**Background**

A builder of car-body welding lines needs a floor-mounted six-axis industrial robot arm with its spot-welding gun. It sets the arm into its own cells, beside its own control and weld-timer cabinets. The gun works in narrow door and floor openings, where anything loose outside the forearm catches. The maker is a machine builder with its own foundry and machine shop. It makes 800 a year, too few for permanent steel moulds, and sends part of its heat treatment out.

**Goals**

- Carry 100 kg including the gun, with the centre of mass up to 350 mm ahead of the tool flange and 150 mm aside.
- Reach 2,200 mm from the first axis to the wrist centre.
- Turn at least ±140° at the foot, ±180° at forearm and tool roll, and ±110° at wrist bend.
- Reach 95°/s on the main axes and 180°/s on the wrist axes.
- Return to a weld spot within ±0.1 mm.
- Press with 3.5 kN at the electrodes, open 160 mm, and weld with 16 kA at 10% duty.
- Let the wires and hoses that wear first be changed without taking the arm apart.

**Constraints**

- Complete mass with gun and floor stand: at most 1,000 kg.
- Floor space of the standing part: 800 × 800 mm, before plugs.
- The arm must also bolt to the buyer's own risers: eight M20 at (±183, ±142) and (±142, ±183) mm.
- Tool flange ISO 9409-1-125-6-M10; 16 mm electrode caps to ISO 5821.
- Supplies: 200 V three-phase at 7.5 kW, 600 V at 1 kHz for welding, cooling water at 4 bar.
- Protection IP54, among weld spatter and grinding dust.
- The three main axes need fixed end stops that hold the full torque of their drives.
- Every axis must hold its load when power fails.

# The design

**What the load asks of each axis**

Estimated masses are 150 kg for the lower arm, 83 for the elbow, 52 for forearm and wrist housing, and 20 for the wrist body. With 100 kg placed 350 mm ahead of the flange, the static moments are:

- J2, stretched level: (289 kg·m of links + 100 × 2.53) × 9.81 ≈ 5,300 N m
- J3, forearm level: 224 kg·m × 9.81 ≈ 2,200 N m
- J4 and J5: 981 N × 0.556 m + 20 ≈ 565 N m
- J6: 981 N × 0.15 m ≈ 150 N m

**Reaching 2,200 mm and carrying the shoulder**

1. **A serial arm.** J2 lies 200 mm ahead of J1, the lower arm is 980 long, and the wrist centre lies 1,007 ahead of J3 and 160 above it. Stretched: 200 + 980 + √(1,007² + 160²) = 2,200 mm.

2. **A gas spring helps J2.** Without it, 5,300 N m exceeds the reducer's rated 3,724. A counterweight of equal help at 0.5 m would weigh 2,390 / 9.81 / 0.5 ≈ 490 kg and break the mass limit. A 22 kN spring on a pin 110 mm from the axis gives about 2,390 N m with the arm level, and it rights the arm from either side.

3. **Iron to the elbow, aluminium beyond.** Base, turret and lower arm are ductile iron, because at equal outline aluminium would bend more than twice as far. Elbow, forearm and wrist are A356. Iron there would weigh 2.6 times as much, and J3 has only about 200 N m of rated torque in hand.

**Drives against their loads**

4. **Cycloidal reducers with their own main bearings.** They take tilting loads without a second bearing set, except at J5, where a ball bearing supports the opposite cheek. Three identical 4.5 kW motors serve J1 to J3.

| Axis | Total ratio | Needed, N m | Rated / peak, N m | Speed, °/s |
|---|---|---|---|---|
| J1 | 135 | inertia only | 1,960 / 4,900 | 135 |
| J2 | 162 | 2,980 after the spring | 2,780 / 8,300 | 110 |
| J3 | 141 | 2,200 | 2,400 / 5,000 | 140 |
| J4 | 89 | 565 | 600 / 1,500 | 200 |
| J5 | 139 | 565 | 600 / 1,500 | 200 |
| J6 | 72 | 150 | 300 / 750 | 300 |

J2 is about 5% over its rating at full stretch, and 7% with the forearm level and the lower arm 20° above level, where the spring's lever is shorter: 5,130 − 22 × 97.6 ≈ 2,980 N m. The arm only passes through these poses, but must carry its load there: the spring must grow to 28 kN, which leaves at most 4,900 − 28 × 88.8 ≈ 2,410, with the lower arm 30° above level. Its room, horn, pins and bearings must be worked out for the higher force. Its brake holds 36 × 162 = 5,800 N m, enough even with the spring empty.

**Keeping wires and water inside**

5. **Hollow J1, J4 and J6.** Each is driven from beside its axis through a centre gear. Guide tubes of 80, 60 and 60 mm bore, pressed into the reducers' carriers, pass through.

6. **Wrist motors in the wrist housing.** Motors at the elbow would need concentric shafts through J4, which would fill the cable way. The two motors weigh 9.2 kg and add only about 60 N m at J3. Only a 90 mm motor fits beside the cables, and at J5's 139:1 it runs at 4,630 rpm for 200°/s, within its 5,000.

7. **Gears to one side of the wrist, a belt to the other.** J5 runs through mitre gears and a spur train in one cheek. J6 runs through mitre gears, a belt, a second mitre pair and a spur stage, leaving the middle of the fork free. The J6 motor must therefore follow J5's motion.

8. **A separate wrist harness.** It plugs in beside the elbow, so the arm's own harness stays in place when this one is changed. Each twisting axis has its own free run: 742 mm at J1, 932 at J4 and 1,244 at J6. At J4 that is 210° / 0.932 m = 225° per metre. The harness's hoses are 10 × 7.5 mm.

**A gun that presses straight**

9. **A pivoting gun with a servo screw.** The electrodes meet 463 mm from the pivot, and the rod acts on a 201 mm lever. For 3.5 kN it pushes 3,500 × 463 / 201 = 8.1 kN, against a 10 kN peak. Its 4 kN rating allows that for (4 / 8.1)² ≈ 24% of the time. Tilting the electrodes 13.7° makes the caps close along their own axis.

10. **Current and cooling.** The transformer takes the buyer's 600 V at 1 kHz and gives 18 kA at 10% duty, which heats as 18 × √0.1 = 5.7 kA. A 60 × 10 mm busbar and a 600 mm² rope shunt carry this at 9.5 A/mm². Water runs up a tube inside each copper shank to the cap.

**Stops that hold, then give**

11. **Hollow steel blocks with polyurethane pads.** J2 loads its stop with 8,300 / 0.176 = 47 kN. The block should crumple from about 90 kN and spare the castings. With 48 mm of crush at about 60 kN it absorbs 2.9 kJ. J2 has only 12 mm, or 0.7 kJ, before the arm meets other parts.

**Making 800 a year**

- Large housings: sand cast, then machined. Pedestal, base, forearm tube, adapter and covers are moulded from patterns; the other five housings are poured in core packages because they have no flat parting.
- Gears: 16MnCr5, turned, hobbed, carburised, with ground bores or seats.
- Plain shafts: 42CrMo4, turned and ground.
- Brackets and connector box: 3 mm DC01, laser-cut and folded where needed.
- Gun plates and arms: 7075-T6, milled from plate. The arms are tinned, since they carry current.
- Bought: motors, reducers, mitre gears, belt, gas spring, gun actuator, transformer, bearings and seals.

**Assembly and service**

1. Bolt the J1 reducer into the turret and the base onto its carrier, on a stand open from below.
2. Fit the J1 motor, the lower arm with its J2 reducer, then the J2 motor. Pin the gas spring.
3. Add the elbow with its J3 and J4 reducers, then their motors and the forearm tube.
4. Bolt on the wrist housing while its fork is empty: the driver for its twelve M8 passes through there.
5. Fit the wrist motors, the bench-built wrist body, the gears and the belt. Close the covers.
6. Add flange, adapter, gun and connector box. Thread the harnesses, grease the joints and set the encoder zeros.
7. Anchor the pedestal through its open top, then crane the robot onto it.

**Check against the brief**

The model below still has the 22 kN spring, and neither the axis limit nor the earth-fault trip. These two cut power in the buyer's cabinets, so they must be settled with the buyer: all three hold up its release, as do the loose hoses named below.

| Target | Verdict |
|---|---|
| 100 kg at the stated offset | Missed at J2 by up to 7% of its rated torque near full stretch, though far under peak; met at J4 to J6, with only 6% in hand at J4 and J5. J3's 8% rests on estimated masses, to be worked out from the model, as must the gun's own mass and centre: its 23 kg transformer sits 518 mm ahead |
| Reach 2,200 mm | Met to the nearest millimetre |
| Angles | Met: J1 ±160°, J4 and J6 ±210°, J5 ±125° |
| Speeds | Met by the drives' ratings: lowest main axis 110°/s, lowest wrist axis 200°/s; under full load to be tested |
| ±0.1 mm | To be tested; the wrist trains have many meshes |
| 3.5 kN, 160 mm, 16 kA | Met: 4.3 kN at peak rod force, about 190 mm, 18 kA by the transformer's rating; heating of busbar and shunt to be tested. Not shown for the copper shanks, which bend at about 103 MPa in each 3.5 kN weld: their temper and fatigue life must be settled |
| Harness change | To be tested: it unplugs at the elbow, but its tie lies 150 mm inside the forearm tube, seen from the wrist housing |
| Nothing loose outside | Missed by the two water hoses: they loop outside the forearm tube, to about 530 mm ahead of J3, and bow about 60 mm ahead of the gun's nose. Both places need clips or a guard. All other lines run inside the forearm |
| 1,000 kg | Met by estimate: 882 kg |
| Floor space | Met: about 635 × 720 mm |
| Risers, flange, caps | Met: the base has 22 mm holes at the risers' eight places, and the caps are 16 × 20; the flange has the standard's holes and 80 mm pilot, and its rim is 160 mm across over the front 13 mm |
| 7.5 kW supply | Not shown: the seven motors are rated 20 kW together. Their peak and mean draw must be worked out, capped by the controller if too high, and tested over a weld cycle |
| Water at 4 bar | To be tested for flow and leaks |
| IP54 | To be tested; a 172 mm collar behind the flange's rim covers the recess round the J6 reducer, which the rim alone would leave 4 mm open to spatter |
| Stops hold drive torque | Met by calculation: 23, 47 and 31 kN at J1 to J3, against about 90; crush test needed |
| Holding without power | Met: a brake in every motor, good for 5,800, 5,080, 1,250, 1,110 and 575 N m at J2 to J6, above each static moment |

Weak spots that remain:

- At the ends of J5's travel the bundle bends to about 36 mm radius, where 50 is usual. It will wear there first, 600 V wires and their earth included: a flex test must set when the harness is changed, and the weld supply must trip on an earth fault.
- A stretched arm at J1's full speed carries about 3.5 kJ, more than its stop absorbs. J2's stop absorbs still less. The controller must brake both before they arrive. In case it fails, a separate safety-rated limit on J1 and J2 must cut their power and let the brakes fall in, early enough for the stops to absorb the rest; where it acts has to be worked out, and may cost speed near the ends of travel.

design.py (build123d, millimetres) builds the pieces and their assembly, and ends with product, the parts list, where each made piece names the folder of its shop programs. Its other words: bodies: what moves as one, the first standing still; joins: how the copies of a body hold; joints: a tree, each at 0 in the pose drawn; loops: pins that close a linkage; couples: gears, screws, belts and cables; cables: drawn only; order: each copy with the way it comes from, and how far; show: about six seconds of the product at work; stands: false if it is held, hung or bolted down; mounted: what a wall, door or bench holds; yearly: how many are made in a year; spec: the ratings, loads, sizes and flows of such a product; drives: what moves each axis; tools: tool points with their payload; harnesses: wires and cables with their ends, holds and runs, cut to length; tolerances: datums, sizes and fits that matter, by piece. Part 1 of 5:

FILE: design.py
"""Six-axis hollow-arm spot-welding robot: 100 kg payload, 2200 mm reach, with pedestal and servo gun.

Each link has a frame of its own on its axis: x forward, y to the robot's left, z up,
with the lower arm upright and the forearm level.
"""
import math
from bisect import bisect
from collections import namedtuple
from functools import cache
from itertools import accumulate

from build123d import *


# ---------------------------------------------------------------- axes
PEDESTAL_H = 100
J2_X, J2_Z = 200, 440
ARM_L = 980
J4_Z = 160
J5_X = 1007
FLANGE_X = 185
POSE = dict(J1=-43, J2=23.7, J3=35.5, J4=-48, J5=-66.5, J6=22)
RANGE = dict(J1=(-160, 160), J2=(-65, 120), J3=(-90, 77), J4=(-210, 210), J5=(-125, 125), J6=(-210, 210))
OVERRUN = dict(J1=3, J2=1, J3=3)  # degrees from the end of a range to its hard stop

# ---------------------------------------------------------------- fits and fastenings
STOCK = 3  # machining stock on castings
SLIP = 0.02  # off the radius of a pilot or running pin
TIGHT = 0.01  # on the radius of a pressed seat
LEAD = 0.5  # lead-in chamfer
PITCH = {3: 0.5, 4: 0.7, 5: 0.8, 6: 1, 8: 1.25, 10: 1.5, 12: 1.75, 16: 2, 20: 2.5}
CLEAR = {3: 3.4, 4: 4.5, 5: 5.5, 6: 6.6, 8: 9, 10: 11, 12: 13.5, 16: 17.5, 20: 22}
CAP_HEAD = {3: (5.5, 2.5), 4: (7, 3), 5: (8.5, 4), 6: (10, 5), 8: (13, 6), 10: (16, 8), 12: (18, 10), 16: (24, 14), 20: (30, 17)}
BUTTON_HEAD = {4: (7.6, 2.5), 5: (9.5, 3), 6: (10.5, 4), 8: (14, 5)}
DRILL_POINT = 140
DRAFT = 1.5  # degrees, on castings that are moulded from a pattern
PLUG_D, PLUG_PITCH, PLUG_L, PLUG_COLLAR = 10, 1, 8, (14, 3)  # grease plugs: DIN 908
SHEET, BEND_R = 3, 3

# ---------------------------------------------------------------- reducers and motors
# A reducer's z runs from its output face toward the motor. A screw circle is (count, thread, radius).
# Grease goes in on the motor's side, through discs and bearings, and out by ways between the carrier's screws, one of which meets
# the outlet of the link on the carrier; grease is their (diameter, radius), and they are drawn straight through
# Carrier faces and the wrist motors' faces are sealed with liquid gasket.
Reducer = namedtuple("Reducer", "label ratio kg length carrier barrel flange flange_z nose race case_screws out_screws bore grease")
REDUCER = dict(
    J1=Reducer("hollow cycloidal reducer RV-200C, 1960 N m", 34.86, 56, 100, 118, 140, 173.5, (30, 56), 8, 10, (16, 12, 158), (12, 16, 88), 58, (8, 100)),
    J2=Reducer("cycloidal reducer RV-380N, 3724 N m", 162, 44, 125, 105, 122, 147.5, (33, 63), 8, 10, (24, 12, 135), (12, 16, 75), 26, (8, 42)),
    J3=Reducer("cycloidal reducer, 2450 N m", 141, 32, 115, 95, 111, 133, (34, 56), 8, 7.5, (24, 10, 122), (16, 12, 72), 26, (8, 42)),
    J4=Reducer("hollow cycloidal reducer, 600 N m", 32.54, 15, 80, 75, 88, 109, (29, 47), 8, 7.5, (12, 8, 99), (12, 10, 55), 40, (6, 60)),
    J5=Reducer("cycloidal reducer RV-60N, 600 N m", 41, 8.9, 60, 62.5, 74, 92, (12, 26), 5, 5, (16, 8, 83), (12, 8, 44), 16, None),
    J6=Reducer("hollow cycloidal reducer, 300 N m", 21, 5.6, 56, 60, 70, 83, (12, 22), 5, 5, (16, 6, 76.5), (12, 8, 49), 40, (5, 50)))
Motor = namedtuple("Motor", "label kg flange plate body cap cap_size pilot circle thread shaft shaft_l rotor key socket_d")
MAIN_MOTOR = Motor("AC servo motor 200 V 4.5 kW 21.5 N m, with 24 V brake 36 N m and absolute encoder", 23, 176, 18, 150, 55, (-55, 55, -60, 60), 114.3, 100, 12, 35, 55, (100, 92), (10, 3), 26)
ROLL_MOTOR = Motor("AC servo motor 200 V 2 kW 9.5 N m, with 24 V brake 14 N m and absolute encoder", 9.5, 130, 12, 135, 40, (-42, 42, -42, 42), 110, 72.5, 8, 22, 40, (70, 82), (6, 2.5), 20)
# The wrist motors have a tapped flange, a pilot and a shaft end that are made to order, and run to 5000 rpm.
WRIST_MOTOR = Motor("AC servo motor 200 V 1.5 kW 6.4 N m, with 24 V brake 8 N m and absolute encoder", 4.6, 90, 10, 120, 25, (-36, 36, -43, 36), 50, 50, 6, 12, 21, (52, 74), (4, 1.5), 20)
PILOT_L, PILOT_CORD, PILOT_GLAND = 6, 2, 1.6  # a motor's pilot, the cord of its O-ring, the depth that this is squeezed to

# ---------------------------------------------------------------- gears and shafts
Stage = namedtuple("Stage", "module pinion wheel width")
J1_GEARS, J4_GEARS, J5_GEARS, J6_GEARS = Stage(2.5, 23, 89, 22), Stage(2, 28, 77, 18), Stage(2, 17, 59, 14), Stage(1.5, 19, 63, 12)
IDLER_TEETH = 37
BACKLASH = 0.1
CENTRE_GEAR = dict(J1=(J1_GEARS, 55, (10, 3)), J4=(J4_GEARS, 37.5, (6, 2.5)), J6=(J6_GEARS, 37.5, (4, 1.5)))  # stage, seat radius, key
GEAR_GAP, FLOOR_GAP = 5, 3  # from a reducer's back to its centre gear, or to the machined floor behind it
GUIDE_TUBE = dict(J1=(40, 45, 158), J4=(30, 32.5, 135), J6=(30, 32.5, 88))  # inner and outer radius, length
BELL_MOUTH = dict(J1=(48.5, 5, 10), J4=(40, 8, 10))  # acetal rings over the tubes' rims: outer radius, length on the tube and beyond it
BEAD_H, BEAD_RAMP, BEAD_W, BEAD_GROOVE_W = 0.4, 1, 2, 2.2  # a bead in each ring snaps behind a ledge on its tube, and holds when warm acetal grows
SHOE_SIZE, SHOE_ROUND, SHOE_X, SHOE_SCREWS = (52, 80, 16), 12, 80, [(-13, 72), (13, 72)]  # two acetal shoes flare J6's mouth in the plane of J5
TUBE_SEAT = 14  # how far a guide tube is pressed into its carrier
TUBE_SEAL = dict(J1=(55, 12), J4=(40, 8), J6=(40, 8))  # outer radius, width
MITRE_MODULE, MITRE_TEETH, MITRE_BORE, MITRE_FACE, MITRE_SPIRAL = 2, 20, 12, 9, 35
MITRE_NOSE, MITRE_BACK = 14.5, 28  # from the apex to the gear's nose, and to the face that its shim lies on
MITRE_SHIM, MITRE_WASHER = 0.5, 1.5  # each shim is peeled to set tooth contact and backlash; an end screw and washer draw the gear onto it
SMALL_KEY, LARGE_KEY, LONG_KEY = (4, 1.5, 12), (6, 2.5, 14), (6, 2.5, 18)  # width, height over the shaft, length
BEARING = {"6204": (20, 47, 14), "6201": (12, 32, 10), "6004": (20, 42, 12), "6810": (50, 65, 7)}
# A mitre gear's end screw clamps both inner rings and the spacer between them, and spares the balls. Each inner spacer is paired
# within 0.03 with its outer one, and the knuckle shaft's sleeve with the land in its trunnion
INNER_SPACER, OUTER_SPACER = (10.05, 13), (20, 23.4)  # inner and outer radius
COLLAR, BELT_GAP = 3, 10  # from the wrist housing's faces to the spur gears and to the pulleys
SHAFT_SEAL = (17.5, 7)  # outer radius and width of the seals that keep the grease out of the belt case
CIRCLIP = (47, 49.5, 1.75, 1.85)  # DIN 472: bore, groove, thickness, width of the groove
PULLEY_TEETH, PULLEY_R, PULLEY_W, BELT_T = dict(Plain=31, Flanged=32), dict(Plain=24.05, Flanged=24.85), 19, 1.3
ROLLER_AT, ROLLER_R, ROLLER_THROW, ROLLER_GRIP = (892, 11), 16, 4, 10  # the belt goes on slack, and this eccentric roller draws it to 300 N a strand


def centres(stage):
    return stage.module * (stage.pinion + stage.wheel) / 2


# ---------------------------------------------------------------- base
FOOT, FOOT_H = 215, 25
ANCHOR = (183, 142)
J1_FACE = 110
DUCT_X, BOX_X, BOX_W = -235, -380, 110
BOX_SIDE = [(DUCT_X, 8), (DUCT_X, 197), (-300, 197), (BOX_X + 6.5, 137.5), (BOX_X + 6.5, 131.5), (BOX_X, 131.5), (BOX_X, 8)]
BOARD_SIZE, BOARD_HOLES, BOARD_AT, STANDOFF_L = (110, 100, 1.6), (100, 90), (-307, 76), 12
CELL_HOLDERS = [(-36, -12), (-15.2, -12)]
SOCKET_AT, PLATE_EARTH = dict(power=(0, 88), weld=(-16, 37), signal=(38, 37)), [(-64, 37)]  # y, z on the connector plate
ENTRY_Z, ENTRY_FRAME, ENTRY_WINDOW, ENTRY_D = 46, (128, 72, 12), (92, 54), 35  # the sealed cable entry in the box's back wall
# The water goes in through the duct's side, outside the box, where sockets 27 across clear each other and the anchor screws
DUCT_SIDE, WATER_SEAT, WATER_AT = 70, 93, [(-213, 70), (-175, 70)]
STOP_SIZE, PAD_SIZE, PAD_T = (70, 28, 50), (36, 28, 3), 10
STOP_PITCH, STOP_GRIP, STOP_DOWEL = 40, 10, (16, 32)  # two M12 hold a stop block down and a hardened dowel takes the shear
# Behind its pads the mild steel block is a hollow cell. It bears a drive's peak torque; in an overrun at speed it crumples,
# from 90 kN and at about 60 kN over 48 mm (2.9 kJ), before lug, dowel or screws give, and is then changed.
# On J2 it has 12 mm of that way, before the arm meets the horn or the gas spring shuts
STOP_CELL, STOP_SUNK = (60, 20, 28), 14  # the cell's length, width and depth; how far the block's foot lies below its pads
J1_STOP_R, J1_STOP_Z = 217, 121

# ---------------------------------------------------------------- turret and balancer
DRUM_R, DRUM_Z, DECK_Z = 200, (148, 245), 262
J1_MOTOR_ANGLE, J1_MOTOR_Z = 135, 295
J2_FACE, J2_MOUTH, J2_MOTOR_Y = -50, -17, 92
TRUNNION, CRANK, SPRING_Y = (-205, 395), 110, -170
HORN_Y, HORN_CHEEK = (-245, -95), 25
HORN = [(-125, 205, 0), (10, 205, 0), (5, 270, 40), (-175, 436, 25), (-243, 436, 20), (-256, 372, 25), (-222, 335, 30), (-160, 325, 30)]
SPRING_R, SPRING_L, ROD_R = 44, 235, 15
PIN_D, PIN_L, PIN_CAP, PIN_CIRCLE = 25, 146, (35, 8), 26
# The cylinder swings on two needle bearings between the horn's machined pads; the rod's self-aligning bearing floats along its pin
BOSS_W, NEEDLE, THRUST, BOSS_PLAY = 90, (32, 30), (44, 1.5), 0.2  # bearings: outside diameter, width
EYE_R, EYE_W, EYE_BEARING, EYE_ROOM = 35, 36, (52, 23), 8

# ---------------------------------------------------------------- lower arm
# Rows: height, outer and inner side, back and front, fullness.
ARM_ROWS = [(-150, -66, -10, -28, 28, 3), (-125, -112, -10, -80, 84, 3), (-80, -176, -10, -112, 128, 3.5), (-30, -224, -10, -122, 154, 4.5),
            (30, -234, -10, -112, 166, 6), (125, -245, -10, -96, 146, 7), (210, -256, -10, -108, 100, 7), (350, -265, -28, -152, 24, 7),
            (470, -268, -48, -181, -20, 7), (590, -268, -62, -199, -46, 7), (710, -268, -80, -208, -48, 7), (810, -268, -103, -204, -14, 7),
            (900, -268, -128, -183, 20, 7), (990, -266, -140, -143, 40, 7), (1060, -262, -146, -96, 40, 7)]
ARM_WALL = 16
# The back wall is set in where the horn comes to lie when the arm presses its rear stop: circles x, z, radius, and its two sides
HORN_DENT, HORN_DENT_Y = [(-182, 296, 25), (-156, 345, 26), (-172, 396, 27), (-205, 440, 25)], (-255, -88)
ARM_FACE, HUB_R, HUB_BACK, CRANK_FACE = -22, 156, -88, -238
HEAD_R, HEAD_BACK, J3_FACE = 135, -162, -140
J2_STOP_R, J2_STOP_ANGLE = 176, 45
J3_STOP_R, J3_STOP_ANGLE, J3_STOP_Y = 163, 10, -108
ARM_BOSSES, ARM_BOSS_Y = [(-66, 765), (-186, 752), (42, 212)], (-278, -278, -264)  # two for accessories, one for the arm's earth screw
FOOT_PAD_Y, FOOT_PAD_SCREWS = -260, [(37, 116), (57, 116)]  # a pad for the clamp of further hoses, its threads blanked by screws

# ---------------------------------------------------------------- elbow and forearm
ELBOW_R, BARREL_R, J3_MOTOR_Y, J4_MOTOR_X, J4_FACE = 143, 112, -1, 185, 335
NECK_ROWS = [(-105, -60, 12, 10, 80, 4), (-50, -66, 16, 10, 138, 4), (10, -68, 22, 20, 190, 4), (80, -86, 50, 60, 255, 4), (150, -96, 80, 132, 274, 4)]
BRACKET_Y, SERVICE_Y, SHELF_Z = -129, 140, 235
LAMP_AT = (215, -98, 322)
COLLAR_R, TUBE_R, TUBE_BORE, TUBE_END = 118, 92, 68, 530
# The wrist's twelve screws lie in opposite pairs, where a straight driver passes the gear block: by the motor bores and by access holes
TUBE_SCREW_R, TUBE_SCREW_ANGLES, ACCESS_D, RING_T = 79, (-90, -60, -39, -18, 3, 24), 14, 20

# ---------------------------------------------------------------- wrist
# Rows: place along the forearm, right and left side, bottom and top, fullness.
WRIST_ROWS = [(522, -94, 94, -94, 94, 2), (550, -99, 99, -99, 101, 2), (595, -114, 108, -113, 118, 2.7), (680, -117, 110, -113, 120, 3),
              (765, -117, 110, -114, 120, 3), (795, -116, 109, -108, 112, 3), (826, -114, 108, -97, 101, 3)]
WRIST_WALL = 11
WINDOW_X, WRIST_MOTOR_X, APEX_X, BLOCK_X = 584, 757, 793, 823
J5_MOTOR_Z, J6_MOTOR_Z, MOTOR_GRIP = -66, 70, 16  # the motors' screws go in from the open fork
GEAR_FACE, BELT_FACE, FORK, J5_FACE = -124, 116, 97, -104
# Outlines run round these circles: x, z, radius (negative where the edge is hollow).
GEAR_COVER = [(J5_X, 0, 77), (690, 484, -500), (640, -50, 30), (634, -88, 22), (846, -50, 47)]
BELT_COVER = [(J5_X, 0, 64), (APEX_X, 66, 41), (636, 82, 22), (640, 48, 30), (700, -484, -500)]
GEAR_COVER_SCREWS = [(622, -94), (640, -28), (735, -96), (745, -22), (880, 13), (935, -78), (1023, 68), (1067, -36)]
BELT_COVER_SCREWS = [(626, 91), (640, 26), (740, 98), (770, 20), (915, 75), (930, -29), (1046, 40), (1040, -45)]
GASKET_T, COVER_H, COVER_SCREW_L, COVER_WALL = 1, dict(gear=24, belt=36), dict(gear=30, belt=40), 4
SWING_R, SWING_X, GUARD_Y, CHEEK_Y, J6_FACE = 91, (84, 167), -35, (32, 94), 169
GUARD_T = 4
TOOL_CIRCLE, TOOL_PILOT, TOOL_FLANGE_R = (6, 10, 62.5), 80, 80  # ISO 9409-1-125-6-M10
TOOL_COLLAR = (86, 3)  # radius and thickness; behind the rim, it keeps spatter out of the recess round the J6 reducer
ADAPTER_R, ADAPTER_L, ADAPTER_END, ADAPTER_WINDOW = 79, 120, 16, (82, 86)

# ---------------------------------------------------------------- gun, in the flange's frame
GUN_BASE_T, GUN_HALF, SIDE_T, GUN_ARM_T = 20, 64, 12, 65
GUN_PIVOT, ROD_EYE, GUN_TRUNNION = (395, 45), (215, -120), (440, -172)
FIXED_PINS, GUN_PIN_D, GUN_NOSE = [(635, 72), (635, -45)], 25, 661
GUN_OPENING = 24
MOVING_SEAT, FIXED_SEAT, WELD_POINT = (280, 288), (618, 285), (505, 495)
ELECTRODE_TILT = math.degrees(math.atan2(WELD_POINT[0] - GUN_PIVOT[0], WELD_POINT[1] - GUN_PIVOT[1]))  # the caps close along their own axis
CLAMP_EAR, CLAMP_BACK, CLAMP_SLIT, PINCH_X = 43, 34, 6, 33
SHUNT_X, BUSBAR_X = 295, FIXED_SEAT[0] - CLAMP_EAR
SIDE_PLATE = [(120, -72, 4), (150, -72, 20), (294, -150, 30), (350, -150, 20), (385, -205, 15), (470, -205, 25), (500, -135, 20), (GUN_NOSE, -100, 20),
              (GUN_NOSE, 100, 24), (362, 84, 20), (345, 5, 25), (280, 0, 40), (150, 72, 20), (120, 72, 4)]
MOVING_ARM = [(184, -118, 20), (222, -152, 20), (330, -10, 60), (428, 5, 33), (428, 86, 33), (SHUNT_X, 50, 50), (SHUNT_X, 200, 9), (MOVING_SEAT[0] + CLAMP_EAR, 210, 9),
              (MOVING_SEAT[0] + CLAMP_EAR, MOVING_SEAT[1], 0), (MOVING_SEAT[0] - CLAMP_BACK, MOVING_SEAT[1], 0), (222, 200, 80), (232, 40, 120)]
FIXED_ARM = [(609, -74, 24), (GUN_NOSE, -74, 24), (666, 150, 150), (FIXED_SEAT[0] + CLAMP_BACK, FIXED_SEAT[1], 0), (BUSBAR_X, FIXED_SEAT[1], 0), (BUSBAR_X, 140, 9), (609, 140, 14)]
TRANSFORMER = (433, 604, -98, 132)  # a case of 171 x 128 x 230
SHUNT_Y, BUSBAR_Y = 103, 140  # its two secondary terminals
# The transformer's sealed primary socket stands through the side plate, on which its flat plug is screwed down.
PRIMARY_AT, PRIMARY_BOX, PRIMARY_PLUG, PRIMARY_POLES = (538, -57), (32, 70, 26), (64, 24), (23, 16, 14)  # box: x, y, z; plug: length, height; poles: pitch, diameter, length
GUN_CAP, GUN_CAP_SCREWS = (30, 8), (6, 5, 22)
HOLDER_D, HOLDER_IN, HOLDER_OUT = 50, 70, 100  # a plain bar without a shoulder: its lengths in and beyond the arm
HOLDER_PORTS = {"+x": (23, 0, 20), "-x": (-23, 0, 33)}  # water in, water out
COOLING_TUBE = (6, 5)  # outside, bore; inside each shank
# 3920 N at the caps bends a shank by 115 MPa at most; a slimmer root would not last in copper tube
SHANK_ROOT, SHANK_TIP, SHANK_BORE, SHANK_BEND, ELECTRODE_L = 38, 24, 10, 60, 44
SHANK_IN, SHRINK = 60, 0.07  # the shrink fit in the holder presses harder than the weld force prises
SHANK_SEAT, TAPER = (16, 20), 10  # the cap adapter's self-holding cone of 1:10: diameter at its mouth, length of grip
STRAP_W, SHUNT_T, BUSBAR_T, BUSBAR_R, LUG_PITCH = 60, 16, 10, 15, 24  # 600 mm2 for 5.7 kA without end
# The shunt's ropes lie in two layers; with the gun shut they sag into the hollow of the moving arm, and opening draws the sag out
ROPE_D, CREST_R, SAG_R = 7.5, 80, 48
CLEVIS = (GUN_ARM_T / 2 + 1, GUN_ARM_T / 2 + 14)  # its cheeks' inner and outer faces
GUARD_X, GUARD_BACK = (358, 420), -248

# ---------------------------------------------------------------- cooling water: hoses and their push-in fittings
Hose = namedtuple("Hose", "d bore thread reach across height")
MAIN_HOSE, JUMPER_HOSE = Hose(10, 7.5, 12, 12, 17, 22), Hose(8, 6, 10, 8, 14, 18)  # a thicker main hose would not bear the twist of the axes

# ---------------------------------------------------------------- cable clips: bundle diameter, thread
CLIP = dict(guide=(50, 8), trunk=(40, 8), arm=(36, 8), eye=(35, 6), gun=(28, 6), nose=(21, 6), motor=(12, 6))
CLIP_T, LOCK_T = 3, 1.3  # a clip's band; an earth screw's toothed washer
CABLE_WAY, GROMMET_X, GROMMET_T = (-55, 55, -17, 21, 16), 770, 5  # in the wrist housing


# ================================================================ modelling features
WAY = {"+x": Vector(1, 0, 0), "-x": Vector(-1, 0, 0), "+y": Vector(0, 1, 0), "-y": Vector(0, -1, 0), "+z": Vector(0, 0, 1), "-z": Vector(0, 0, -1)}
CUT = Mode.SUBTRACT
UPRIGHT = Plane((0, 0, 0), x_dir=(0, 0, 1), z_dir=(1, 0, 0))


def polar(r, angle):
    return r * math.cos(math.radians(angle)), r * math.sin(math.radians(angle))


def point(axis, across, along):
    """A point from its place along an axis and its other two coordinates."""
    other = list(across)
    other.insert("xyz".index(axis), along)
    return Vector(*other)


def on(axis, places, along):
    return [point(axis, p, along) for p in places]


def circle(screws, centre=(0, 0), start=None):
    """The places of a screw circle; they straddle the first axis unless start is given."""
    count, _, radius = screws
    first = 180 / count if start is None else start
    return [(centre[0] + u, centre[1] + v) for u, v in (polar(radius, first + 360 * k / count) for k in range(count))]


def corners(width, height, centre=(0, 0)):
    return [(centre[0] + u * width / 2, centre[1] + v * height / 2) for u in (-1, 1) for v in (-1, 1)]


def facing(origin, way, toward=None, turn=0):
    """The place whose z points that way and whose x points toward another."""
    toward = toward or ("+y" if way[1] == "x" else "+x")
    return Location(Plane(origin, x_dir=WAY[toward], z_dir=WAY[way])) * Rot(0, 0, turn)


def rect(u0, u1, v0, v1, r=0):
    return [(u0, v0, r), (u1, v0, r), (u1, v1, r), (u0, v1, r)]


def centred(width, height, r=0, centre=(0, 0)):
    return rect(centre[0] - width / 2, centre[0] + width / 2, centre[1] - height / 2, centre[1] + height / 2, r)


def path(points, closed=True):
    """Lines through (u, v) or (u, v, corner radius)."""
    spots, runs = [Vector(p[0], p[1]) for p in points], []
    for k, p in enumerate(points):
        here, r = spots[k], p[2] if len(p) > 2 else 0
        if not r:
            runs.append([here])
            continue
        a, b = (spots[k - 1] - here).normalized(), (spots[(k + 1) % len(spots)] - here).normalized()
        half = math.acos(a.dot(b)) / 2
        runs.append([here + a * (r / math.tan(half)), here + (a + b).normalized() * (r / math.sin(half) - r), here + b * (r / math.tan(half))])
    edges = []
    for k, run in enumerate(runs):
        if len(run) == 3:
            edges.append(Edge.make_three_point_arc(*run))
        ahead = runs[(k + 1) % len(runs)][0]
        if (closed or k + 1 < len(runs)) and (ahead - run[-1]).length > 1e-6:
            edges.append(Edge.make_line(run[-1], ahead))
    return Wire(edges)


def contour(circles, grow=0):
    """The outline that runs anticlockwise round circles (u, v, radius)."""
    rounds, lines = [(Vector(u, v), r + grow) for u, v, r in circles], []
    for (a, ra), (b, rb) in zip(rounds, rounds[1:] + rounds[:1]):
        lines.append(math.degrees(math.atan2((b - a).Y, (b - a).X) - math.acos((ra - rb) / (b - a).length)))
    edges = []
    for k, (c, r) in enumerate(rounds):
        sweep = (lines[k] - lines[k - 1]) % 360 - (360 if r < 0 else 0)
        arc = [c + Vector(polar(r, lines[k - 1] + sweep * f)) for f in (0, 0.5, 1)]
        ahead, r_ahead = rounds[(k + 1) % len(rounds)]
        edges += [Edge.make_three_point_arc(*arc), Edge.make_line(arc[2], ahead + Vector(polar(r_ahead, lines[k])))]
    return Wire(edges)


def strip(line, thickness=SHEET, radius=BEND_R):
    """The section of a strip that is bent along this middle line."""
    spots = [Vector(p) for p in line]
    ways = [(b - a).normalized() for a, b in zip(spots, spots[1:])]
    sides = {1: [], -1: []}
    for here, a, b in zip(spots, ways[:1] + ways, ways + ways[-1:]):
        out, turn = Vector(-(a + b).Y, (a + b).X) * (thickness / 2 / (1 + a.dot(b))), a.cross(b).Z
        for side, edge in sides.items():
            p = here + out * side
            edge.append((p.X, p.Y, 0 if abs(turn) < 1e-9 else radius + thickness * (turn * side < 0)))
    return sides[-1] + sides[1][::-1]


def teeth(module, count):
    """An involute spur outline of 20 degrees, with a tooth on the first axis."""
    pitch = module * count / 2
    base, tip, root = pitch * math.cos(math.radians(20)), pitch + module, pitch - 1.25 * module

    def half(r):
        roll = [math.tan(a) - a for a in (math.radians(20), math.acos(min(base / r, 1)))]
        return math.degrees((math.pi * module / 2 - BACKLASH) / (2 * pitch) + roll[0] - roll[1])

    low = max(base, root)
    flank, edges = (low, (low + tip) / 2, tip), []
    for k in range(count):
        mid = 360 * k / count
        for side in (-1, 1):
            edges.append(Edge.make_three_point_arc(*(polar(r, mid + side * half(r)) for r in flank)))
            if low > root:
                edges.append(Edge.make_line(polar(root, mid + side * half(low)), polar(low, mid + side * half(low))))
        edges.append(Edge.make_line(polar(tip, mid - half(tip)), polar(tip, mid + half(tip))))
        edges.append(Edge.make_line(polar(root, mid + half(low)), polar(root, mid + 360 / count - half(low))))
    return Wire(edges)


def tip_radius(module, count):
    return module * (count + 2) / 2


def lean(height):
    """How far a drafted wall of that height leans."""
    return height * math.tan(math.radians(DRAFT))


def slab(axis, outline, a, b, mode=Mode.ADD, edge=0, draft=0):
    """Extrudes an outline along an axis from a to b; edge rounds the rim at b, and draft narrows it."""
    plane = {"x": Plane.YZ.offset(a), "y": Plane.XZ.offset(-a), "z": Plane.XY.offset(a)}[axis]
    sketch, way = plane * Face(outline if isinstance(outline, Wire) else path(outline)), point(axis, (0, 0), b - a)
    solid = extrude(sketch, abs(b - a), dir=way.normalized(), mode=Mode.PRIVATE).solid()
    if draft:
        solid = solid.draft(solid.faces().sort_by(Axis((0, 0, 0), way))[1:-1], Plane(plane.origin, z_dir=way), draft)
    add(solid.fillet(edge, solid.faces().sort_by(Axis((0, 0, 0), way))[-1].edges()) if edge else solid, mode=mode)


def turned(axis, profile, centre=(0, 0), mode=Mode.ADD):
    """Revolves a profile of (radius, place along the axis) or (radius, place, corner radius)."""
    origin, along, out = point(axis, centre, 0), WAY["+" + axis], WAY["-y" if axis == "x" else "-x"]
    revolve(Plane(origin, x_dir=out, z_dir=out.cross(along)) * Face(path(profile)), Axis(origin, along), mode=mode)


def drum(axis, r, a, b, centre=(0, 0), mode=Mode.ADD, bore=0, edge=0):
    turned(axis, [(bore, a), (r, a), (r, b, edge), (bore, b)], centre, mode)


def steps(start, *lands, inside=False):
    """One side of a turned profile from lands (radius, end), with a chamfer on each proud corner."""
    out, sign = [], -1 if inside else 1
    for k, (r, end) in enumerate(lands):
        for z, other, way in ((start, k - 1, 1), (end, k + 1, -1)):
            proud = not 0 <= other < len(lands) or sign * (r - lands[other][0]) > LEAD
            out += [(r - sign * LEAD, z), (r, z + way * LEAD)][::way] if proud else [(r, z)]
        start = end
    return out


Profile = namedtuple("Profile", "outside inside", defaults=[()])


def blank(profile):
    """Revolves a lathe profile about z."""
    turned("z", [*profile.outside, *(profile.inside[::-1] or [(0, profile.outside[-1][1]), (0, profile.outside[0][1])])])


def cut_teeth(module, count, a, b):
    gaps = Face(Wire.make_circle(tip_radius(module, count) + 1), [teeth(module, count)])
    extrude(Plane.XY.offset(a) * gaps, b - a, dir=(0, 0, 1), mode=CUT)


def keyway(r, key, a, b):
    """A DIN 6885 keyway in a bore of that radius."""
    slab("z", rect(0, r + key[1] + 0.3, -key[0] / 2, key[0] / 2), a, b, CUT)


def feather(r, key, a, b):
    """The key that a bought shaft comes with."""
    slab("z", rect(r - 2, r + key[1], -key[0] / 2, key[0] / 2), a, b)


def section(x, y0, y1, z0, z1, n):
    """A superellipse across x; n is 2 for an ellipse and 6 for nearly a square."""
    y, half, mid, edges = (y0 + y1) / 2, (y1 - y0) / 2, (z0 + z1) / 2, []
    for high in (z1 - mid, z0 - mid):
        turns = [k * math.pi / 400 for k in range(401)]
        rise = [math.sin(t) ** (2 / n) if 0 < k < 400 else 0 for k, t in enumerate(turns)]
        fine = [Vector(x, y + half * math.copysign(abs(math.cos(t)) ** (2 / n), math.cos(t)), mid + high * r) for t, r in zip(turns, rise)]
        run = [0, *accumulate((b - a).length for a, b in zip(fine, fine[1:]))]
        spots = [(bisect(run, s := run[-1] * k / 16) - 1, s) for k in range(1, 16)]
        points = [fine[0], *(fine[i] + (fine[i + 1] - fine[i]) * ((s - run[i]) / (run[i + 1] - run[i])) for i, s in spots), fine[-1]]
        ways = [Vector(0, 0, math.copysign(run[-1] / 16, way * high)) for way in (1, -1)]
        edges.append(Edge.make_spline(points, ways, parameters=list(range(17)), scale=False))
    return Wire(edges)


def even(rows, count=16):
    """Rows at even steps, on curves that pass through the given ones without overshoot."""
    gaps = [math.hypot(b[0] - a[0], max(abs(v - u) for u, v in zip(a[1:5], b[1:5]))) for a, b in zip(rows, rows[1:])]
    rates = [[(v - u) / h for u, v in zip(a, b)] for a, b, h in zip(rows, rows[1:], gaps)]
    slopes = [rates[0], *([2 * p * q / (p + q) if p * q > 0 else 0 for p, q in zip(a, b)] for a, b in zip(rates, rates[1:])), rates[-1]]
    out = []
    for i in range(count):
        s, k = i * sum(gaps) / (count - 1), 0
        while k < len(gaps) - 1 and s > gaps[k]:
            s, k = s - gaps[k], k + 1
        t, h = s / gaps[k], gaps[k]
        out.append([(1 + 2 * t) * (1 - t) ** 2 * a + t * (1 - t) ** 2 * h * p + t * t * (3 - 2 * t) * b + t * t * (t - 1) * h * q
                    for a, b, p, q in zip(rows[k], rows[k + 1], slopes[k], slopes[k + 1])])
    return out


def sculpted(rows, wall=0, upright=False):
    """A smooth loft through rows along x, or upright along z; with wall, the room inside it."""
    if upright:
        rows = [(z, -y1, -y0, *rest) for z, y0, y1, *rest in rows]
    near = [(rows[max(k - 1, 0)], rows[min(k + 1, len(rows) - 1)]) for k in range(len(rows))]
    rows = [(r[0], *(r[i] + wall * math.hypot(1, (b[i] - a[i]) / (b[0] - a[0])) * (1 if i % 2 else -1) for i in range(1, 5)), r[5]) for r, (a, b) in zip(rows, near)]
    return Solid.make_loft([(UPRIGHT if upright else Plane.XY) * section(*r) for r in even(rows, 2 * len(rows))])


# ---------------------------------------------------------------- machined features
# way points out of the face, toward the spindle. Holes are given at their mouths, all others at their floors.
Drilled = namedtuple("Drilled", "name way at d depth")
Tapped = namedtuple("Tapped", "name way at d depth fine", defaults=[0])  # fine: the pitch, if it isn't coarse
Bored = namedtuple("Bored", "name way at d depth")  # H7, flat-bottomed, with a lead-in
Sunk = namedtuple("Sunk", "name way at d height")  # counterbore or spot face
Seat = namedtuple("Seat", "name way at inner outer height mouth", defaults=[0])  # a ring face and its walls; mouth: height of the pilot's lead-in
Faced = namedtuple("Faced", "name way at width length height")
Flank = namedtuple("Flank", "name way at along length width height")  # a slot with round ends
Rounded = namedtuple("Rounded", "name way at d radius")  # the rounded mouth of a bore
Undercut = namedtuple("Undercut", "name way at outer height bore")  # a groove in a bore of that radius, or a face behind it


def pitch_of(cut):
    return cut.fine or PITCH[cut.d]


def cutter_profile(cut):
    """The half section that a round feature takes out."""
    if isinstance(cut, (Drilled, Tapped)):
        tapped = isinstance(cut, Tapped)
        r, depth = (cut.d - pitch_of(cut)) / 2 if tapped else cut.d / 2, cut.depth + (3 * pitch_of(cut) if tapped else 0)
        thread = [(r, -cut.depth), (cut.d / 2, -cut.depth)] if tapped else []
        return [(0, -depth - r / math.tan(math.radians(DRILL_POINT / 2))), (r, -depth), *thread, (cut.d / 2, 1), (0, 1)]
    if isinstance(cut, Bored):
        return [(0, -cut.depth), (cut.d / 2, -cut.depth), (cut.d / 2, -LEAD), (cut.d / 2 + LEAD, 0), (0, 0)]
    if isinstance(cut, Sunk):
        return rect(0, cut.d / 2, 0, cut.height)
    if isinstance(cut, Rounded):
        return [(0, -cut.radius), (cut.d / 2, -cut.radius), (cut.d / 2, 0, cut.radius), (cut.d / 2 + cut.radius, 0), (cut.d / 2 + cut.radius, 1), (0, 1)]
    if isinstance(cut, Undercut):
        return rect(0, cut.outer, -cut.height, 0)
    if cut.mouth:
        return [(cut.inner, 0), (cut.outer, 0), (cut.outer, cut.mouth - 2 * LEAD), (cut.outer + 2 * LEAD, cut.mouth), (cut.outer, cut.mouth), (cut.outer, cut.height), (cut.inner, cut.height)]
    return rect(cut.inner, cut.outer, 0, cut.height)


def machine(cuts):
    """Takes machined features out of the piece being built."""
    tools = []
    for cut in cuts:
        if isinstance(cut, Faced):
            tool = Solid.extrude(Face(path(rect(-cut.width / 2, cut.width / 2, -cut.length / 2, cut.length / 2, 10))), (0, 0, cut.height))
        elif isinstance(cut, Flank):
            tool = Solid.extrude(Face(path(rect(-cut.length / 2, cut.length / 2, -cut.width / 2, cut.width / 2, cut.width / 2))), (0, 0, cut.height))
        else:
            tool = Solid.revolve(Plane.XZ * Face(path(cutter_profile(cut))), 360, Axis.Z)
        tools += [facing(p, cut.way, getattr(cut, "along", None)) * tool for p in cut.at]
    if tools:
        add(tools, mode=CUT)


def machined(casting, cuts):
    with BuildPart() as piece:
        add(casting)
        machine(cuts)
    return piece.part


def pitched(pivot, angle):
    """A turn about y through the point (x, z)."""
    return Pos(pivot[0], 0, pivot[1]) * Rot(0, angle, 0)


def spot(place, *offset):
    return (place * Pos(*offset)).position


def heading(place, *way):
    return spot(place, *way) - place.position


def motor_circle(motor, centre=(0, 0), start=45):
    return circle((4, motor.thread, motor.circle), centre, start)


def pilot_ring(motor):
    """The middle radius of the O-ring round a motor's pilot."""
    return round(motor.pilot) / 2 + 2


def motor_seat(joint, motor, way, at, inner=35):
    """The pilot bore under a motor's face, and the step in it that takes the O-ring."""
    depth = 9
    return [Seat(f"{joint} motor O-ring seat", way, [Vector(at) - WAY[way] * PILOT_GLAND], inner, pilot_ring(motor) + PILOT_CORD / 2, PILOT_GLAND + STOCK),
            Seat(f"{joint} motor pilot", way, [Vector(at) - WAY[way] * depth], inner, motor.pilot / 2, depth + 4, depth - PILOT_GLAND)]


def grease_ports(name, way, at, reach, seat=3, bore=6):
    """The spot faces and threads of grease plugs, and their ways into the gear case."""
    seats = [Sunk(f"{name} grease plug seats", way, at, PLUG_COLLAR[0] + 2, seat)] if seat else []
    return [*seats, Tapped(f"{name} grease ports", way, at, PLUG_D, PLUG_L + 2, PLUG_PITCH), Drilled(f"{name} grease ways", way, at, bore, reach)]


STOP_HOLES = [(-STOP_PITCH / 2, 0), (STOP_PITCH / 2, 0)]


def stop_holes(joint, way, place):
    return [Tapped(f"{joint} stop threads", way, [spot(place, *p) for p in STOP_HOLES], 12, 25), Bored(f"{joint} stop dowel hole", way, [place.position], STOP_DOWEL[0], STOP_DOWEL[1] / 2)]


def stop_seat(place, inward, depth):
    """The cast seat under a stop block; it reaches so far in toward the link."""
    add(place * Solid.extrude(Plane.XY.offset(STOCK) * Face(path(rect(-STOP_SIZE[0] / 2 - 4, STOP_SIZE[0] / 2 + 4, -STOP_SIZE[1] / 2 - 3, inward, 8))), (0, 0, -depth)))


def stop_lug(place, side, height, inward, tip=28):
    """The cast lug that meets the pad of a stop block lying at this place."""
    face = side * (STOP_SIZE[0] / 2 + PAD_T)
    outline = [(face, -inward * STOP_SIZE[1] / 2, 3), (face + side * tip, -inward * 10, 8), (face + side * 2 * tip, inward * 50), (face, inward * 50)]
    add(place * Solid.extrude(Plane.XY.offset(STOP_SUNK + height[0]) * Face(path(outline)), (0, 0, height[1] - height[0])))


# ================================================================ pedestal and base
R1, R2, R3, R4, R5, R6 = REDUCER.values()
ANCHORS = corners(2 * ANCHOR[0], 2 * ANCHOR[1]) + corners(2 * ANCHOR[1], 2 * ANCHOR[0])
BASE_DOWELS = [(163, -163), (-163, 163)]
FLOOR_BOLTS = circle((8, 20, 135))  # holes for the site's own anchors, inside the pedestal
PEDESTAL_CUTS = [
    Faced("sole", "-z", [(-48, 0, -PEDESTAL_H)], 560, 734, STOCK),
    Faced("top", "+z", [(0, 0, 0)], 470, 460, STOCK),
    Tapped("anchor threads", "+z", on("z", ANCHORS, 0), 20, 38),
    Bored("dowel holes", "+z", on("z", BASE_DOWELS, 0), 12, 18),
    Sunk("floor bolt seats", "+z", on("z", FLOOR_BOLTS, 22 - PEDESTAL_H), 40, STOCK),
    Drilled("floor bolt holes", "+z", on("z", FLOOR_BOLTS, 22 - PEDESTAL_H), CLEAR[20], 23)]


def both_sides(half):
    return half + [(x, -y, r) for x, y, r in half[::-1]]


PEDESTAL_MOUTH = both_sides([(-303, -231, 12), (-219, -319, 12), (60, -319, 12), (206, -160, 12)])
PEDESTAL_CEILING = both_sides([(-252, -198, 12), (-191, -262, 12), (106, -262, 12), (202, -156, 12)])


@cache
def pedestal_casting():
    sole = both_sides([(-322, -240, 12), (-228, -338, 12), (72, -338, 12), (226, -170, 12)])
    top = both_sides([(-217, -168, 12), (-168, -219, 12), (165, -219, 12), (219, -160, 12)])
    with BuildPart() as hollow:  # under the flare
        loft([Plane.XY.offset(-110) * Face(path(PEDESTAL_MOUTH)), Plane.XY.offset(-56) * Face(path(PEDESTAL_CEILING))])
        turned("z", [(0, -120), (212 - lean(120), -120), (212, 0), (0, 0)], mode=CUT)
    with BuildPart() as ribs:
        for side in (-1, 1):
            slab("x", [(side * 210, -103), (side * 362, -103), (side * 238, -1, 6), (side * 210, -1)], 60, 90)
        slab("z", rect(66.5, 81.5, -400, 400), -PEDESTAL_H - STOCK, 0, Mode.INTERSECT, draft=DRAFT)
    with BuildPart() as piece:
        loft([Plane.XY.offset(-PEDESTAL_H - STOCK) * Face(path(sole)), Plane.XY.offset(STOCK) * Face(path(top))])
        add(hollow.part, mode=CUT)
        turned("z", [(0, -110), (106, -110), (105, -88, 3), (90, -88), (90.5, -76), (188, -76, 14), (192, 10), (0, 10)], mode=CUT)
        add(ribs.part)
    return piece.part


def make_pedestal():
    return machined(pedestal_casting(), PEDESTAL_CUTS)


J1_STOP = facing((-J1_STOP_R, 0, J1_STOP_Z), "+z", "+y")
J1_OUTLET = (0, 188, 97)
BOX_SCREWS, EARTH_SCREWS = corners(160, 70, (0, 60)), [(-86, 48), (-86, 72)]
LIFTING_SCREWS = [(-18, 44), (18, 44)]
BASE_CUTS = [
    Faced("sole", "-z", [(-10, 0, 0)], 490, 470, STOCK + 2),
    Sunk("carrier screw seats", "-z", on("z", circle(R1.out_screws), 82), 28, STOCK + 1),
    Drilled("carrier screw holes", "-z", on("z", circle(R1.out_screws), 82), CLEAR[16], 32),
    Seat("pilot rim", "+z", [(0, 0, J1_FACE + 4)], 110, 134, STOCK),
    Seat("J1 carrier seat", "+z", [(0, 0, J1_FACE)], 36, R1.carrier, 8, 4),
    Sunk("anchor seats", "+z", on("z", ANCHORS, FOOT_H), 38, STOCK),
    Drilled("anchor holes", "-z", on("z", ANCHORS, 0), CLEAR[20], FOOT_H + STOCK),
    Bored("dowel holes", "-z", on("z", BASE_DOWELS, 0), 12, FOOT_H + STOCK),
    Faced("stop seat", "+z", [J1_STOP.position], 46, 96, STOCK),
    *stop_holes("J1", "+z", J1_STOP),
    Faced("duct face", "-x", [(DUCT_X, 0, 68)], 240, 160, STOCK + 2),
    Tapped("box threads", "-x", on("x", BOX_SCREWS + EARTH_SCREWS, DUCT_X), 6, 14),
    *(cut for way, y in (("-y", -FOOT), ("+y", FOOT)) for cut in (
        Faced("lifting pad", way, [(0, y, 42)], 170, 110, STOCK + 2),
        Tapped("lifting threads", way, on("y", LIFTING_SCREWS, y), 16, 24))),
    Sunk("water coupling seats", "+y", on("y", WATER_AT, WATER_SEAT), 28, 16),
    Drilled("water bulkhead holes", "+y", on("y", WATER_AT, WATER_SEAT), 13, WATER_SEAT - DUCT_SIDE + 2),
    *grease_ports("J1 outlet", "+y", [J1_OUTLET], J1_OUTLET[1] - R1.grease[1], 12, R1.grease[0]),
    Drilled("J1 carrier grease way", "+z", [(0, R1.grease[1], J1_FACE)], R1.grease[0], J1_FACE - J1_OUTLET[2])]


@cache
def base_casting():
    foot = both_sides([(-FOOT + 2, -160, 20), (-160, -FOOT + 2, 20), (160, -FOOT + 2, 20), (FOOT - 2, -160, 20)])
    with BuildPart() as pads:  # for the lifting forks
        slab("x", [(-FOOT - 5, -STOCK), (FOOT + 5, -STOCK), (FOOT + STOCK, 76, 5), (170, 104), (-170, 104), (-FOOT - STOCK, 76, 5)], -80, 80)
        slab("z", rect(-76, 76, -300, 300), -STOCK, 110, Mode.INTERSECT, draft=DRAFT)
    with BuildPart() as duct:
        slab("x", [(-105.5, -STOCK), (105.5, -STOCK), (102.5, 112, 12), (-102.5, 112, 12)], -150, DUCT_X - 10)
        slab("z", rect(DUCT_X - 5, 0, -120, 120), -STOCK, 120, Mode.INTERSECT, draft=DRAFT)
    with BuildPart() as lug:
        turned("z", [(177.5, 120), (189, 120), (188, 144, 3), (178.2, 144, 3)])
        slab("z", rect(150, 200, -29, 29), 120, 150, Mode.INTERSECT, draft=DRAFT)
    with BuildPart() as piece:
        slab("z", foot, -STOCK, FOOT_H + 2, edge=4, draft=DRAFT)
        turned("z", [(0, 0), (204, 0), (204, 25), (194, 36, 14), (190, 126, 3), (0, 126)])
        add([Rot(0, 0, angle) * lug.part for angle in range(15, 360, 30)])  # guard lugs round the reducer's screws
        add([pads.part, duct.part])
        slab("z", rect(-235, -197, -41, 41, 6), 100, J1_STOP_Z + STOCK, draft=DRAFT)
        turned("z", [(0, -10), (168, -10), (165, 79, 12), (GUIDE_TUBE["J1"][0], 79, 24), (GUIDE_TUBE["J1"][0], J1_FACE + STOCK), (R1.carrier - STOCK, J1_FACE + STOCK), (R1.carrier - STOCK, J1_FACE + 7),
                     (130, J1_FACE + 7), (133, 108, 3), (174, 108, 6), (175, 150), (0, 150)], mode=CUT)
        slab("x", rect(-DUCT_SIDE, DUCT_SIDE, -30, 88, 6), -160, -250, CUT)
        slab("x", rect(-DUCT_SIDE, DUCT_SIDE, -30, 76, 6), -140, -180, CUT)
    return piece.part


def make_base():
    return machined(base_casting(), BASE_CUTS)


# ================================================================ turret
J2_AT = (J2_X, J2_Z)
J1_SEAT, J2_SEAT = J1_FACE + R1.flange_z[1], J2_FACE + R2.flange_z[1]
J1_ROOF = J1_FACE + R1.length + GEAR_GAP + J1_GEARS.width + 5
J1_MOTOR_AT = polar(centres(J1_GEARS), J1_MOTOR_ANGLE)
J2_HEADS, J2_FLOOR = 78, J2_FACE + R2.length + FLOOR_GAP
HORN_PAD_R, HORN_GAP = 30, BOSS_W + 2 * (THRUST[1] + BOSS_PLAY)
PIN_SCREWS = (6, 6, PIN_CIRCLE)
HORN_CLIP = facing((-158, HORN_Y[1] + 4, 344), "+y", "-x", -35)
DRUM_CLIP = facing((-62, -224, 222), "+z", "-x", -12)
DECK_CLIPS = [Rot(0, 0, angle) * Pos(0, 218, 228) for angle in (75, -3)]
J1_PLUGS, J2_PLUGS = [(80, -55)], [(J2_X, J2_Z - 105)]
TURRET_CUTS = [
    Seat("skirt rim", "-z", [(0, 0, DRUM_Z[0])], 168, DRUM_R - 2, STOCK),
    Seat("J1 flange seat", "-z", [(0, 0, J1_SEAT)], 134, R1.flange + 1.5, 20),
    Seat("J1 pilot", "-z", [(0, 0, J1_SEAT + 43)], 116, R1.barrel, 47, 43),
    Seat("tube seal seat", "-z", [(0, 0, J1_ROOF + TUBE_SEAL["J1"][1])], 33, TUBE_SEAL["J1"][0], 16, TUBE_SEAL["J1"][1]),
    Tapped("J1 case threads", "-z", on("z", circle(R1.case_screws), J1_SEAT), 12, 23),
    Seat("J1 motor face", "+z", [(*J1_MOTOR_AT, J1_MOTOR_Z)], 50, 111, STOCK),
    *motor_seat("J1", MAIN_MOTOR, "+z", (*J1_MOTOR_AT, J1_MOTOR_Z)),
    Tapped("J1 motor threads", "+z", on("z", motor_circle(MAIN_MOTOR, J1_MOTOR_AT, 0), J1_MOTOR_Z), 12, 21),
    *grease_ports("J1", "+z", on("z", J1_PLUGS, DECK_Z - 2), 20),
    *(Flank("horn pad", "+z", [(TRUNNION[0], SPRING_Y + side * (HORN_GAP / 2 - 10), TRUNNION[1] - HORN_PAD_R - 2)], "+x", 2 * HORN_PAD_R + 26, 20, 2 * HORN_PAD_R + 4) for side in (-1, 1)),
    Tapped("clip thread", "+z", [DRUM_CLIP.position], 8, 18),
    Tapped("small clip threads", "+z", [c.position for c in DECK_CLIPS], 6, 17),
    Seat("J2 flange seat", "-y", on("y", [J2_AT], J2_SEAT), 116, R2.flange + 1, 34),
    Seat("J2 pilot", "-y", on("y", [J2_AT], J2_SEAT + 61), 98, R2.barrel, 65, 61),
    Seat("J2 floor", "-y", on("y", [J2_AT], J2_FLOOR), 50, R2.barrel - STOCK - 2, STOCK + 1),
    Sunk("pin cap seat", "-y", on("y", [TRUNNION], HORN_Y[0]), 40, STOCK),
    Seat("pin cap face", "-y", on("y", [TRUNNION], HORN_Y[0]), 18, 42, STOCK),
    Bored("trunnion bore", "-y", on("y", [TRUNNION], HORN_Y[0]), PIN_D, 152),
    Tapped("pin cap threads", "-y", on("y", circle(PIN_SCREWS, TRUNNION), HORN_Y[0]), 6, 14),
    Seat("J2 motor face", "+y", on("y", [J2_AT], J2_MOTOR_Y), 50, 123, STOCK),
    *motor_seat("J2", MAIN_MOTOR, "+y", point("y", J2_AT, J2_MOTOR_Y)),
    Tapped("J2 motor threads", "+y", on("y", motor_circle(MAIN_MOTOR, J2_AT), J2_MOTOR_Y), 12, 20),
    *grease_ports("J2", "+y", on("y", J2_PLUGS, J2_MOTOR_Y), 18, 0),
    Sunk("J2 case screw seats", "+y", on("y", circle(R2.case_screws, J2_AT), J2_HEADS), 20, 26),
    Drilled("J2 case screw holes", "+y", on("y", circle(R2.case_screws, J2_AT), J2_HEADS), CLEAR[12], 66),
    Tapped("clip thread", "+y", [HORN_CLIP.position], 8, 16)]

@cache
def turret_casting():
    neck = [(200, 22, 110, -10, 158, 4), (250, 20, 112, 0, 205, 5), (300, 21, 90, 30, 290, 6), (370, 22, 86, 46, 338, 6), (430, 24, 84, 44, 350, 6)]
    pad = [(J1_MOTOR_AT[0] + u, J1_MOTOR_AT[1] + v, 22) for u, v in circle((4, 0, 126), start=0)]
    with BuildPart() as horn:
        slab("y", HORN, HORN_Y[1], HORN_Y[0] + 1, edge=4)
        slab("x", [(-150, 200), (-250, 335), (-300, 335), (-300, 200)], -300, 50, CUT)
        slab("y", [(-300, 300), (-205, 300), (-205, 340), (-170, 338, 20), (-30, 308), (60, 308), (60, 460), (-300, 460)], HORN_Y[0] + HORN_CHEEK, HORN_Y[1] - HORN_CHEEK, CUT)
        slab("x", [(-122, 254, 8), (-165, 254, 8), (-205, 310, 8), (-205, 345), (-122, 345)], -116, -20, CUT)  # core
        drum("y", 38, HORN_Y[0] + 10, HORN_Y[0] - STOCK, TRUNNION)
        for side in (-1, 1):
            drum("y", HORN_PAD_R, SPRING_Y + side * (HORN_GAP / 2 + 8), SPRING_Y + side * (HORN_GAP / 2 - STOCK), TRUNNION)
        drum("y", 13, HORN_Y[1] - 5, HORN_CLIP.position.Y, (HORN_CLIP.position.X, HORN_CLIP.position.Z))
    with BuildPart() as piece:
        turned("z", [(0, DRUM_Z[0] - STOCK), (DRUM_R - 7, DRUM_Z[0] - STOCK), (DRUM_R - 6, 196, 4), (DRUM_R, 202, 4), (DRUM_R - 2, DRUM_Z[1], 14), (150, DRUM_Z[1], 20), (128, DECK_Z, 20), (0, DECK_Z)])
        turned("y", [(0, J2_MOUTH), (158, J2_MOUTH, 3), (159, 18, 3), (173, 18, 6), (171, 90, 14), (122, 90), (120, J2_MOTOR_Y + STOCK), (0, J2_MOTOR_Y + STOCK)], J2_AT)
        add(sculpted(neck, upright=True))
        slab("y", [(42, 268, 8), (125, 268, 10), (145, 249, 10), (172, 249, 6), (188, 268, 4), (100, 300, 20), (62, 332, 4)], 130, 56, CUT)  # core of the neck
        add(horn.part)
        turned("z", [(0, 200), (46, 200), (74, 236), (76, 275), (0, 275)], J1_MOTOR_AT)
        slab("z", pad, J1_MOTOR_Z + STOCK, J1_MOTOR_Z - 38, edge=6)
        drum("z", 120, J1_MOTOR_Z - 2, J1_MOTOR_Z + STOCK, J1_MOTOR_AT, CUT, bore=110)
        slab("z", [(-85, -165), (-80, -236, 10), (-46, -240, 10), (-15, -180)], 208, DRUM_CLIP.position.Z)
        add([c * Solid.extrude(Face(path([(-24, -30), (24, -30), (12, 12, 8), (-12, 12, 8)])), (0, 0, -14)) for c in DECK_CLIPS])
        for side, limit in zip((-1, 1), RANGE["J1"]):
            stop_lug(Rot(0, 0, -limit - side * OVERRUN["J1"]) * J1_STOP, side, (10, 58), -1, 16)
        for side, limit in zip((-1, 1), RANGE["J2"]):
            stop_lug(pitched(J2_AT, limit + side * OVERRUN["J2"]) * J2_STOP, side, (9, 62), 1)
        turned("z", [(0, 140), (R1.flange - 1.5, 140), (R1.flange - 1.5, J1_SEAT - STOCK), (R1.barrel - STOCK, J1_SEAT - STOCK), (R1.barrel - STOCK, 213, 3), (120, 213, 3),
                     (119, J1_ROOF, 4), (50, J1_ROOF), (50, 310), (0, 310)], mode=CUT)
        turned("z", [(0, 208), (35, 208), (35, 247), (54, 264), (54, 310), (0, 310)], J1_MOTOR_AT, CUT)
        turned("y", [(0, -30), (R2.flange - 2, -30), (R2.flange - 2, J2_SEAT - STOCK), (R2.barrel - STOCK, J2_SEAT - STOCK), (R2.barrel - STOCK, J2_FLOOR - STOCK, 2), (54, J2_FLOOR - STOCK), (54, 110), (0, 110)], J2_AT, CUT)
    return piece.part


def make_turret():
    return machined(turret_casting(), TURRET_CUTS)


# ================================================================ lower arm
J3_AT, CRANK_AT = (0, ARM_L), (CRANK, 0)
J2_STOP = Rot(0, J2_STOP_ANGLE, 0) * facing((0, ARM_FACE - STOP_SUNK, J2_STOP_R), "+y")
J3_STOP = pitched(J3_AT, J3_STOP_ANGLE) * facing((0, J3_STOP_Y - STOP_SUNK, -J3_STOP_R), "+y")
FOOT_CLIP = facing((38, -250, 150), "-y", "+z", 10)
HEAD_CLIP = facing((-58, -172, 862), "-y", "+z", -20)
ARM_EARTH = facing(point("y", ARM_BOSSES[2], ARM_BOSS_Y[2]), "-y", "-x")
ARM_CUTS = [
    Seat("hub face", "+y", [(0, ARM_FACE, 0)], 120, 200, STOCK),
    Seat("J2 carrier seat", "+y", [(0, J2_FACE, 0)], 45, R2.carrier, 8, 5),
    Tapped("J2 carrier threads", "+y", on("y", circle(R2.out_screws), J2_FACE), 16, 25),
    Seat("J2 stop seat", "+y", [J2_STOP.position], 0, 39, STOP_SUNK + STOCK),
    *stop_holes("J2", "+y", J2_STOP),
    Seat("J3 carrier seat", "+y", on("y", [J3_AT], J3_FACE), 40, R3.carrier, 8, 5),
    Faced("J3 stop pad room", "+y", [spot(J3_STOP, 0, 0, STOP_SUNK - 1)], 104, 54, 17),
    Faced("J3 stop seat", "+y", [J3_STOP.position], 82, 48, STOP_SUNK - 1),
    *stop_holes("J3", "+y", J3_STOP),
    Sunk("J3 carrier screw seats", "-y", on("y", circle(R3.out_screws, J3_AT), HEAD_BACK), 22, STOCK),
    Drilled("J3 carrier screw holes", "-y", on("y", circle(R3.out_screws, J3_AT), HEAD_BACK), CLEAR[12], 23),
    Sunk("pin cap seat", "-y", on("y", [CRANK_AT], CRANK_FACE), 40, STOCK),
    Seat("pin cap face", "-y", on("y", [CRANK_AT], CRANK_FACE), 18, 45, STOCK),
    Bored("crank pin bore", "-y", on("y", [CRANK_AT], CRANK_FACE), PIN_D, PIN_L + 2),
    Tapped("pin cap threads", "-y", on("y", circle(PIN_SCREWS, CRANK_AT), CRANK_FACE), 6, 14),
    Tapped("clip threads", "-y", [FOOT_CLIP.position, HEAD_CLIP.position], 8, 16),
    Tapped("accessory threads", "-y", on("y", ARM_BOSSES[:2], ARM_BOSS_Y[0]), 8, 12),
    Tapped("pad threads", "-y", on("y", FOOT_PAD_SCREWS, FOOT_PAD_Y), 8, 12),
    Tapped("earth thread", "-y", on("y", ARM_BOSSES[2:], ARM_BOSS_Y[2]), 6, 14),
    *grease_ports("J2 outlet", "-y", [(0, HUB_BACK + 2, 0)], J2_FACE - HUB_BACK),
    *grease_ports("J3 outlet", "-y", on("y", [J3_AT], HEAD_BACK), J3_FACE - HEAD_BACK)]


@cache
def lower_arm_casting():
    with BuildPart() as room:
        add(sculpted(ARM_ROWS[2:-1], ARM_WALL, upright=True))
        slab("x", [(HUB_BACK, -200), (0, -200), (0, 400), (-42, 400), (-42, 210, 40), (HUB_BACK, 150)], -250, 250, CUT)
        drum("y", 150, HEAD_BACK - 2, 0, J3_AT, CUT)
        slab("y", contour(HORN_DENT, ARM_WALL), -300, HORN_DENT_Y[1] + ARM_WALL, CUT, edge=10)
    with BuildPart() as piece:
        add(sculpted(ARM_ROWS, upright=True))
        turned("y", [(0, 0), (HUB_R, 0), (HUB_R, -52, 20), (118, HUB_BACK - 6), (0, HUB_BACK - 6)])
        turned("y", [(0, J3_FACE + 5), (HEAD_R + 1, J3_FACE + 5, 8), (HEAD_R - 3, -280), (0, -280)], J3_AT)
        slab("x", [(ARM_FACE + STOCK, -200), (20, -200), (20, 420), (ARM_FACE - 4, 420), (ARM_FACE - 4, 175), (ARM_FACE + STOCK, 150)], -250, 250, CUT)
        slab("x", [(-275, 690), (-243, 1125), (-300, 1125), (-300, 690)], -250, 250, CUT)
        drum("y", HEAD_R + 4, J3_FACE + 5, -60, J3_AT, CUT)
        add(room.part, mode=CUT)
        slab("y", contour([(*J3_AT, HEAD_R - 15), (-112, 852, 56), (6, 812, -46)]), -290, HEAD_BACK - 2, CUT, edge=10)  # cable mouth in the head
        slab("y", [(-200, -200), (20, -200), (62, -40, 40), (20, 120, 60), (8, 215, 60), (-70, 292, 25), (-200, 262)], -300, HUB_BACK, CUT)  # open back of the foot
        for side in HORN_DENT_Y:
            slab("y", contour(HORN_DENT), SPRING_Y, side, CUT, edge=4)
        slab("y", [(-220, 200), (60, 140), (-95, 378, 20), (-220, 414)], SPRING_Y - SPRING_R - 5, SPRING_Y + SPRING_R + 5, CUT)  # room for the gas spring
        drum("y", 41, CRANK_FACE - STOCK, HUB_BACK + 10, CRANK_AT)
        for r, face, centre in ((R2, J2_FACE, (0, 0)), (R3, J3_FACE, J3_AT)):  # recesses for the reducers
            turned("y", [(0, face - 2), (50, face - 2), (52, face + STOCK), (r.carrier - STOCK, face + STOCK), (r.carrier - STOCK, face + 6), (0, face + 6)], centre, CUT)
        drum("y", R2.barrel + 4, 0, J2_FACE + 5, mode=CUT, edge=2)
        slab("y", [(0, -200), (235, -200), (235, -6), (153, -6), (145, 60), (0, 60)], SPRING_Y - EYE_W / 2 - EYE_ROOM, SPRING_Y + EYE_W / 2 + EYE_ROOM, CUT)  # sweep of its rod
        stop_seat(J2_STOP, 44, 18)
        stop_seat(J3_STOP, 17, 38)
        slab("y", rect(-82, -32, 782, 850, 8), J3_STOP_Y - 2, J3_STOP_Y - STOP_SUNK - 10)  # wall behind the stop's pocket
        drum("y", 14, -232, FOOT_CLIP.position.Y, (FOOT_CLIP.position.X, FOOT_CLIP.position.Z))
        slab("y", rect(25, 69, 98, 134, 6), -234, FOOT_PAD_Y, edge=3)
        slab("y", rect(46, 62, 48, 104, 6), -228, FOOT_PAD_Y + 8, edge=3)  # its rib
        drum("y", 14, -145, HEAD_CLIP.position.Y, (HEAD_CLIP.position.X, HEAD_CLIP.position.Z))
        for centre, y in zip(ARM_BOSSES, ARM_BOSS_Y):
            drum("y", 13, -244, y, centre, edge=3)
    return piece.part
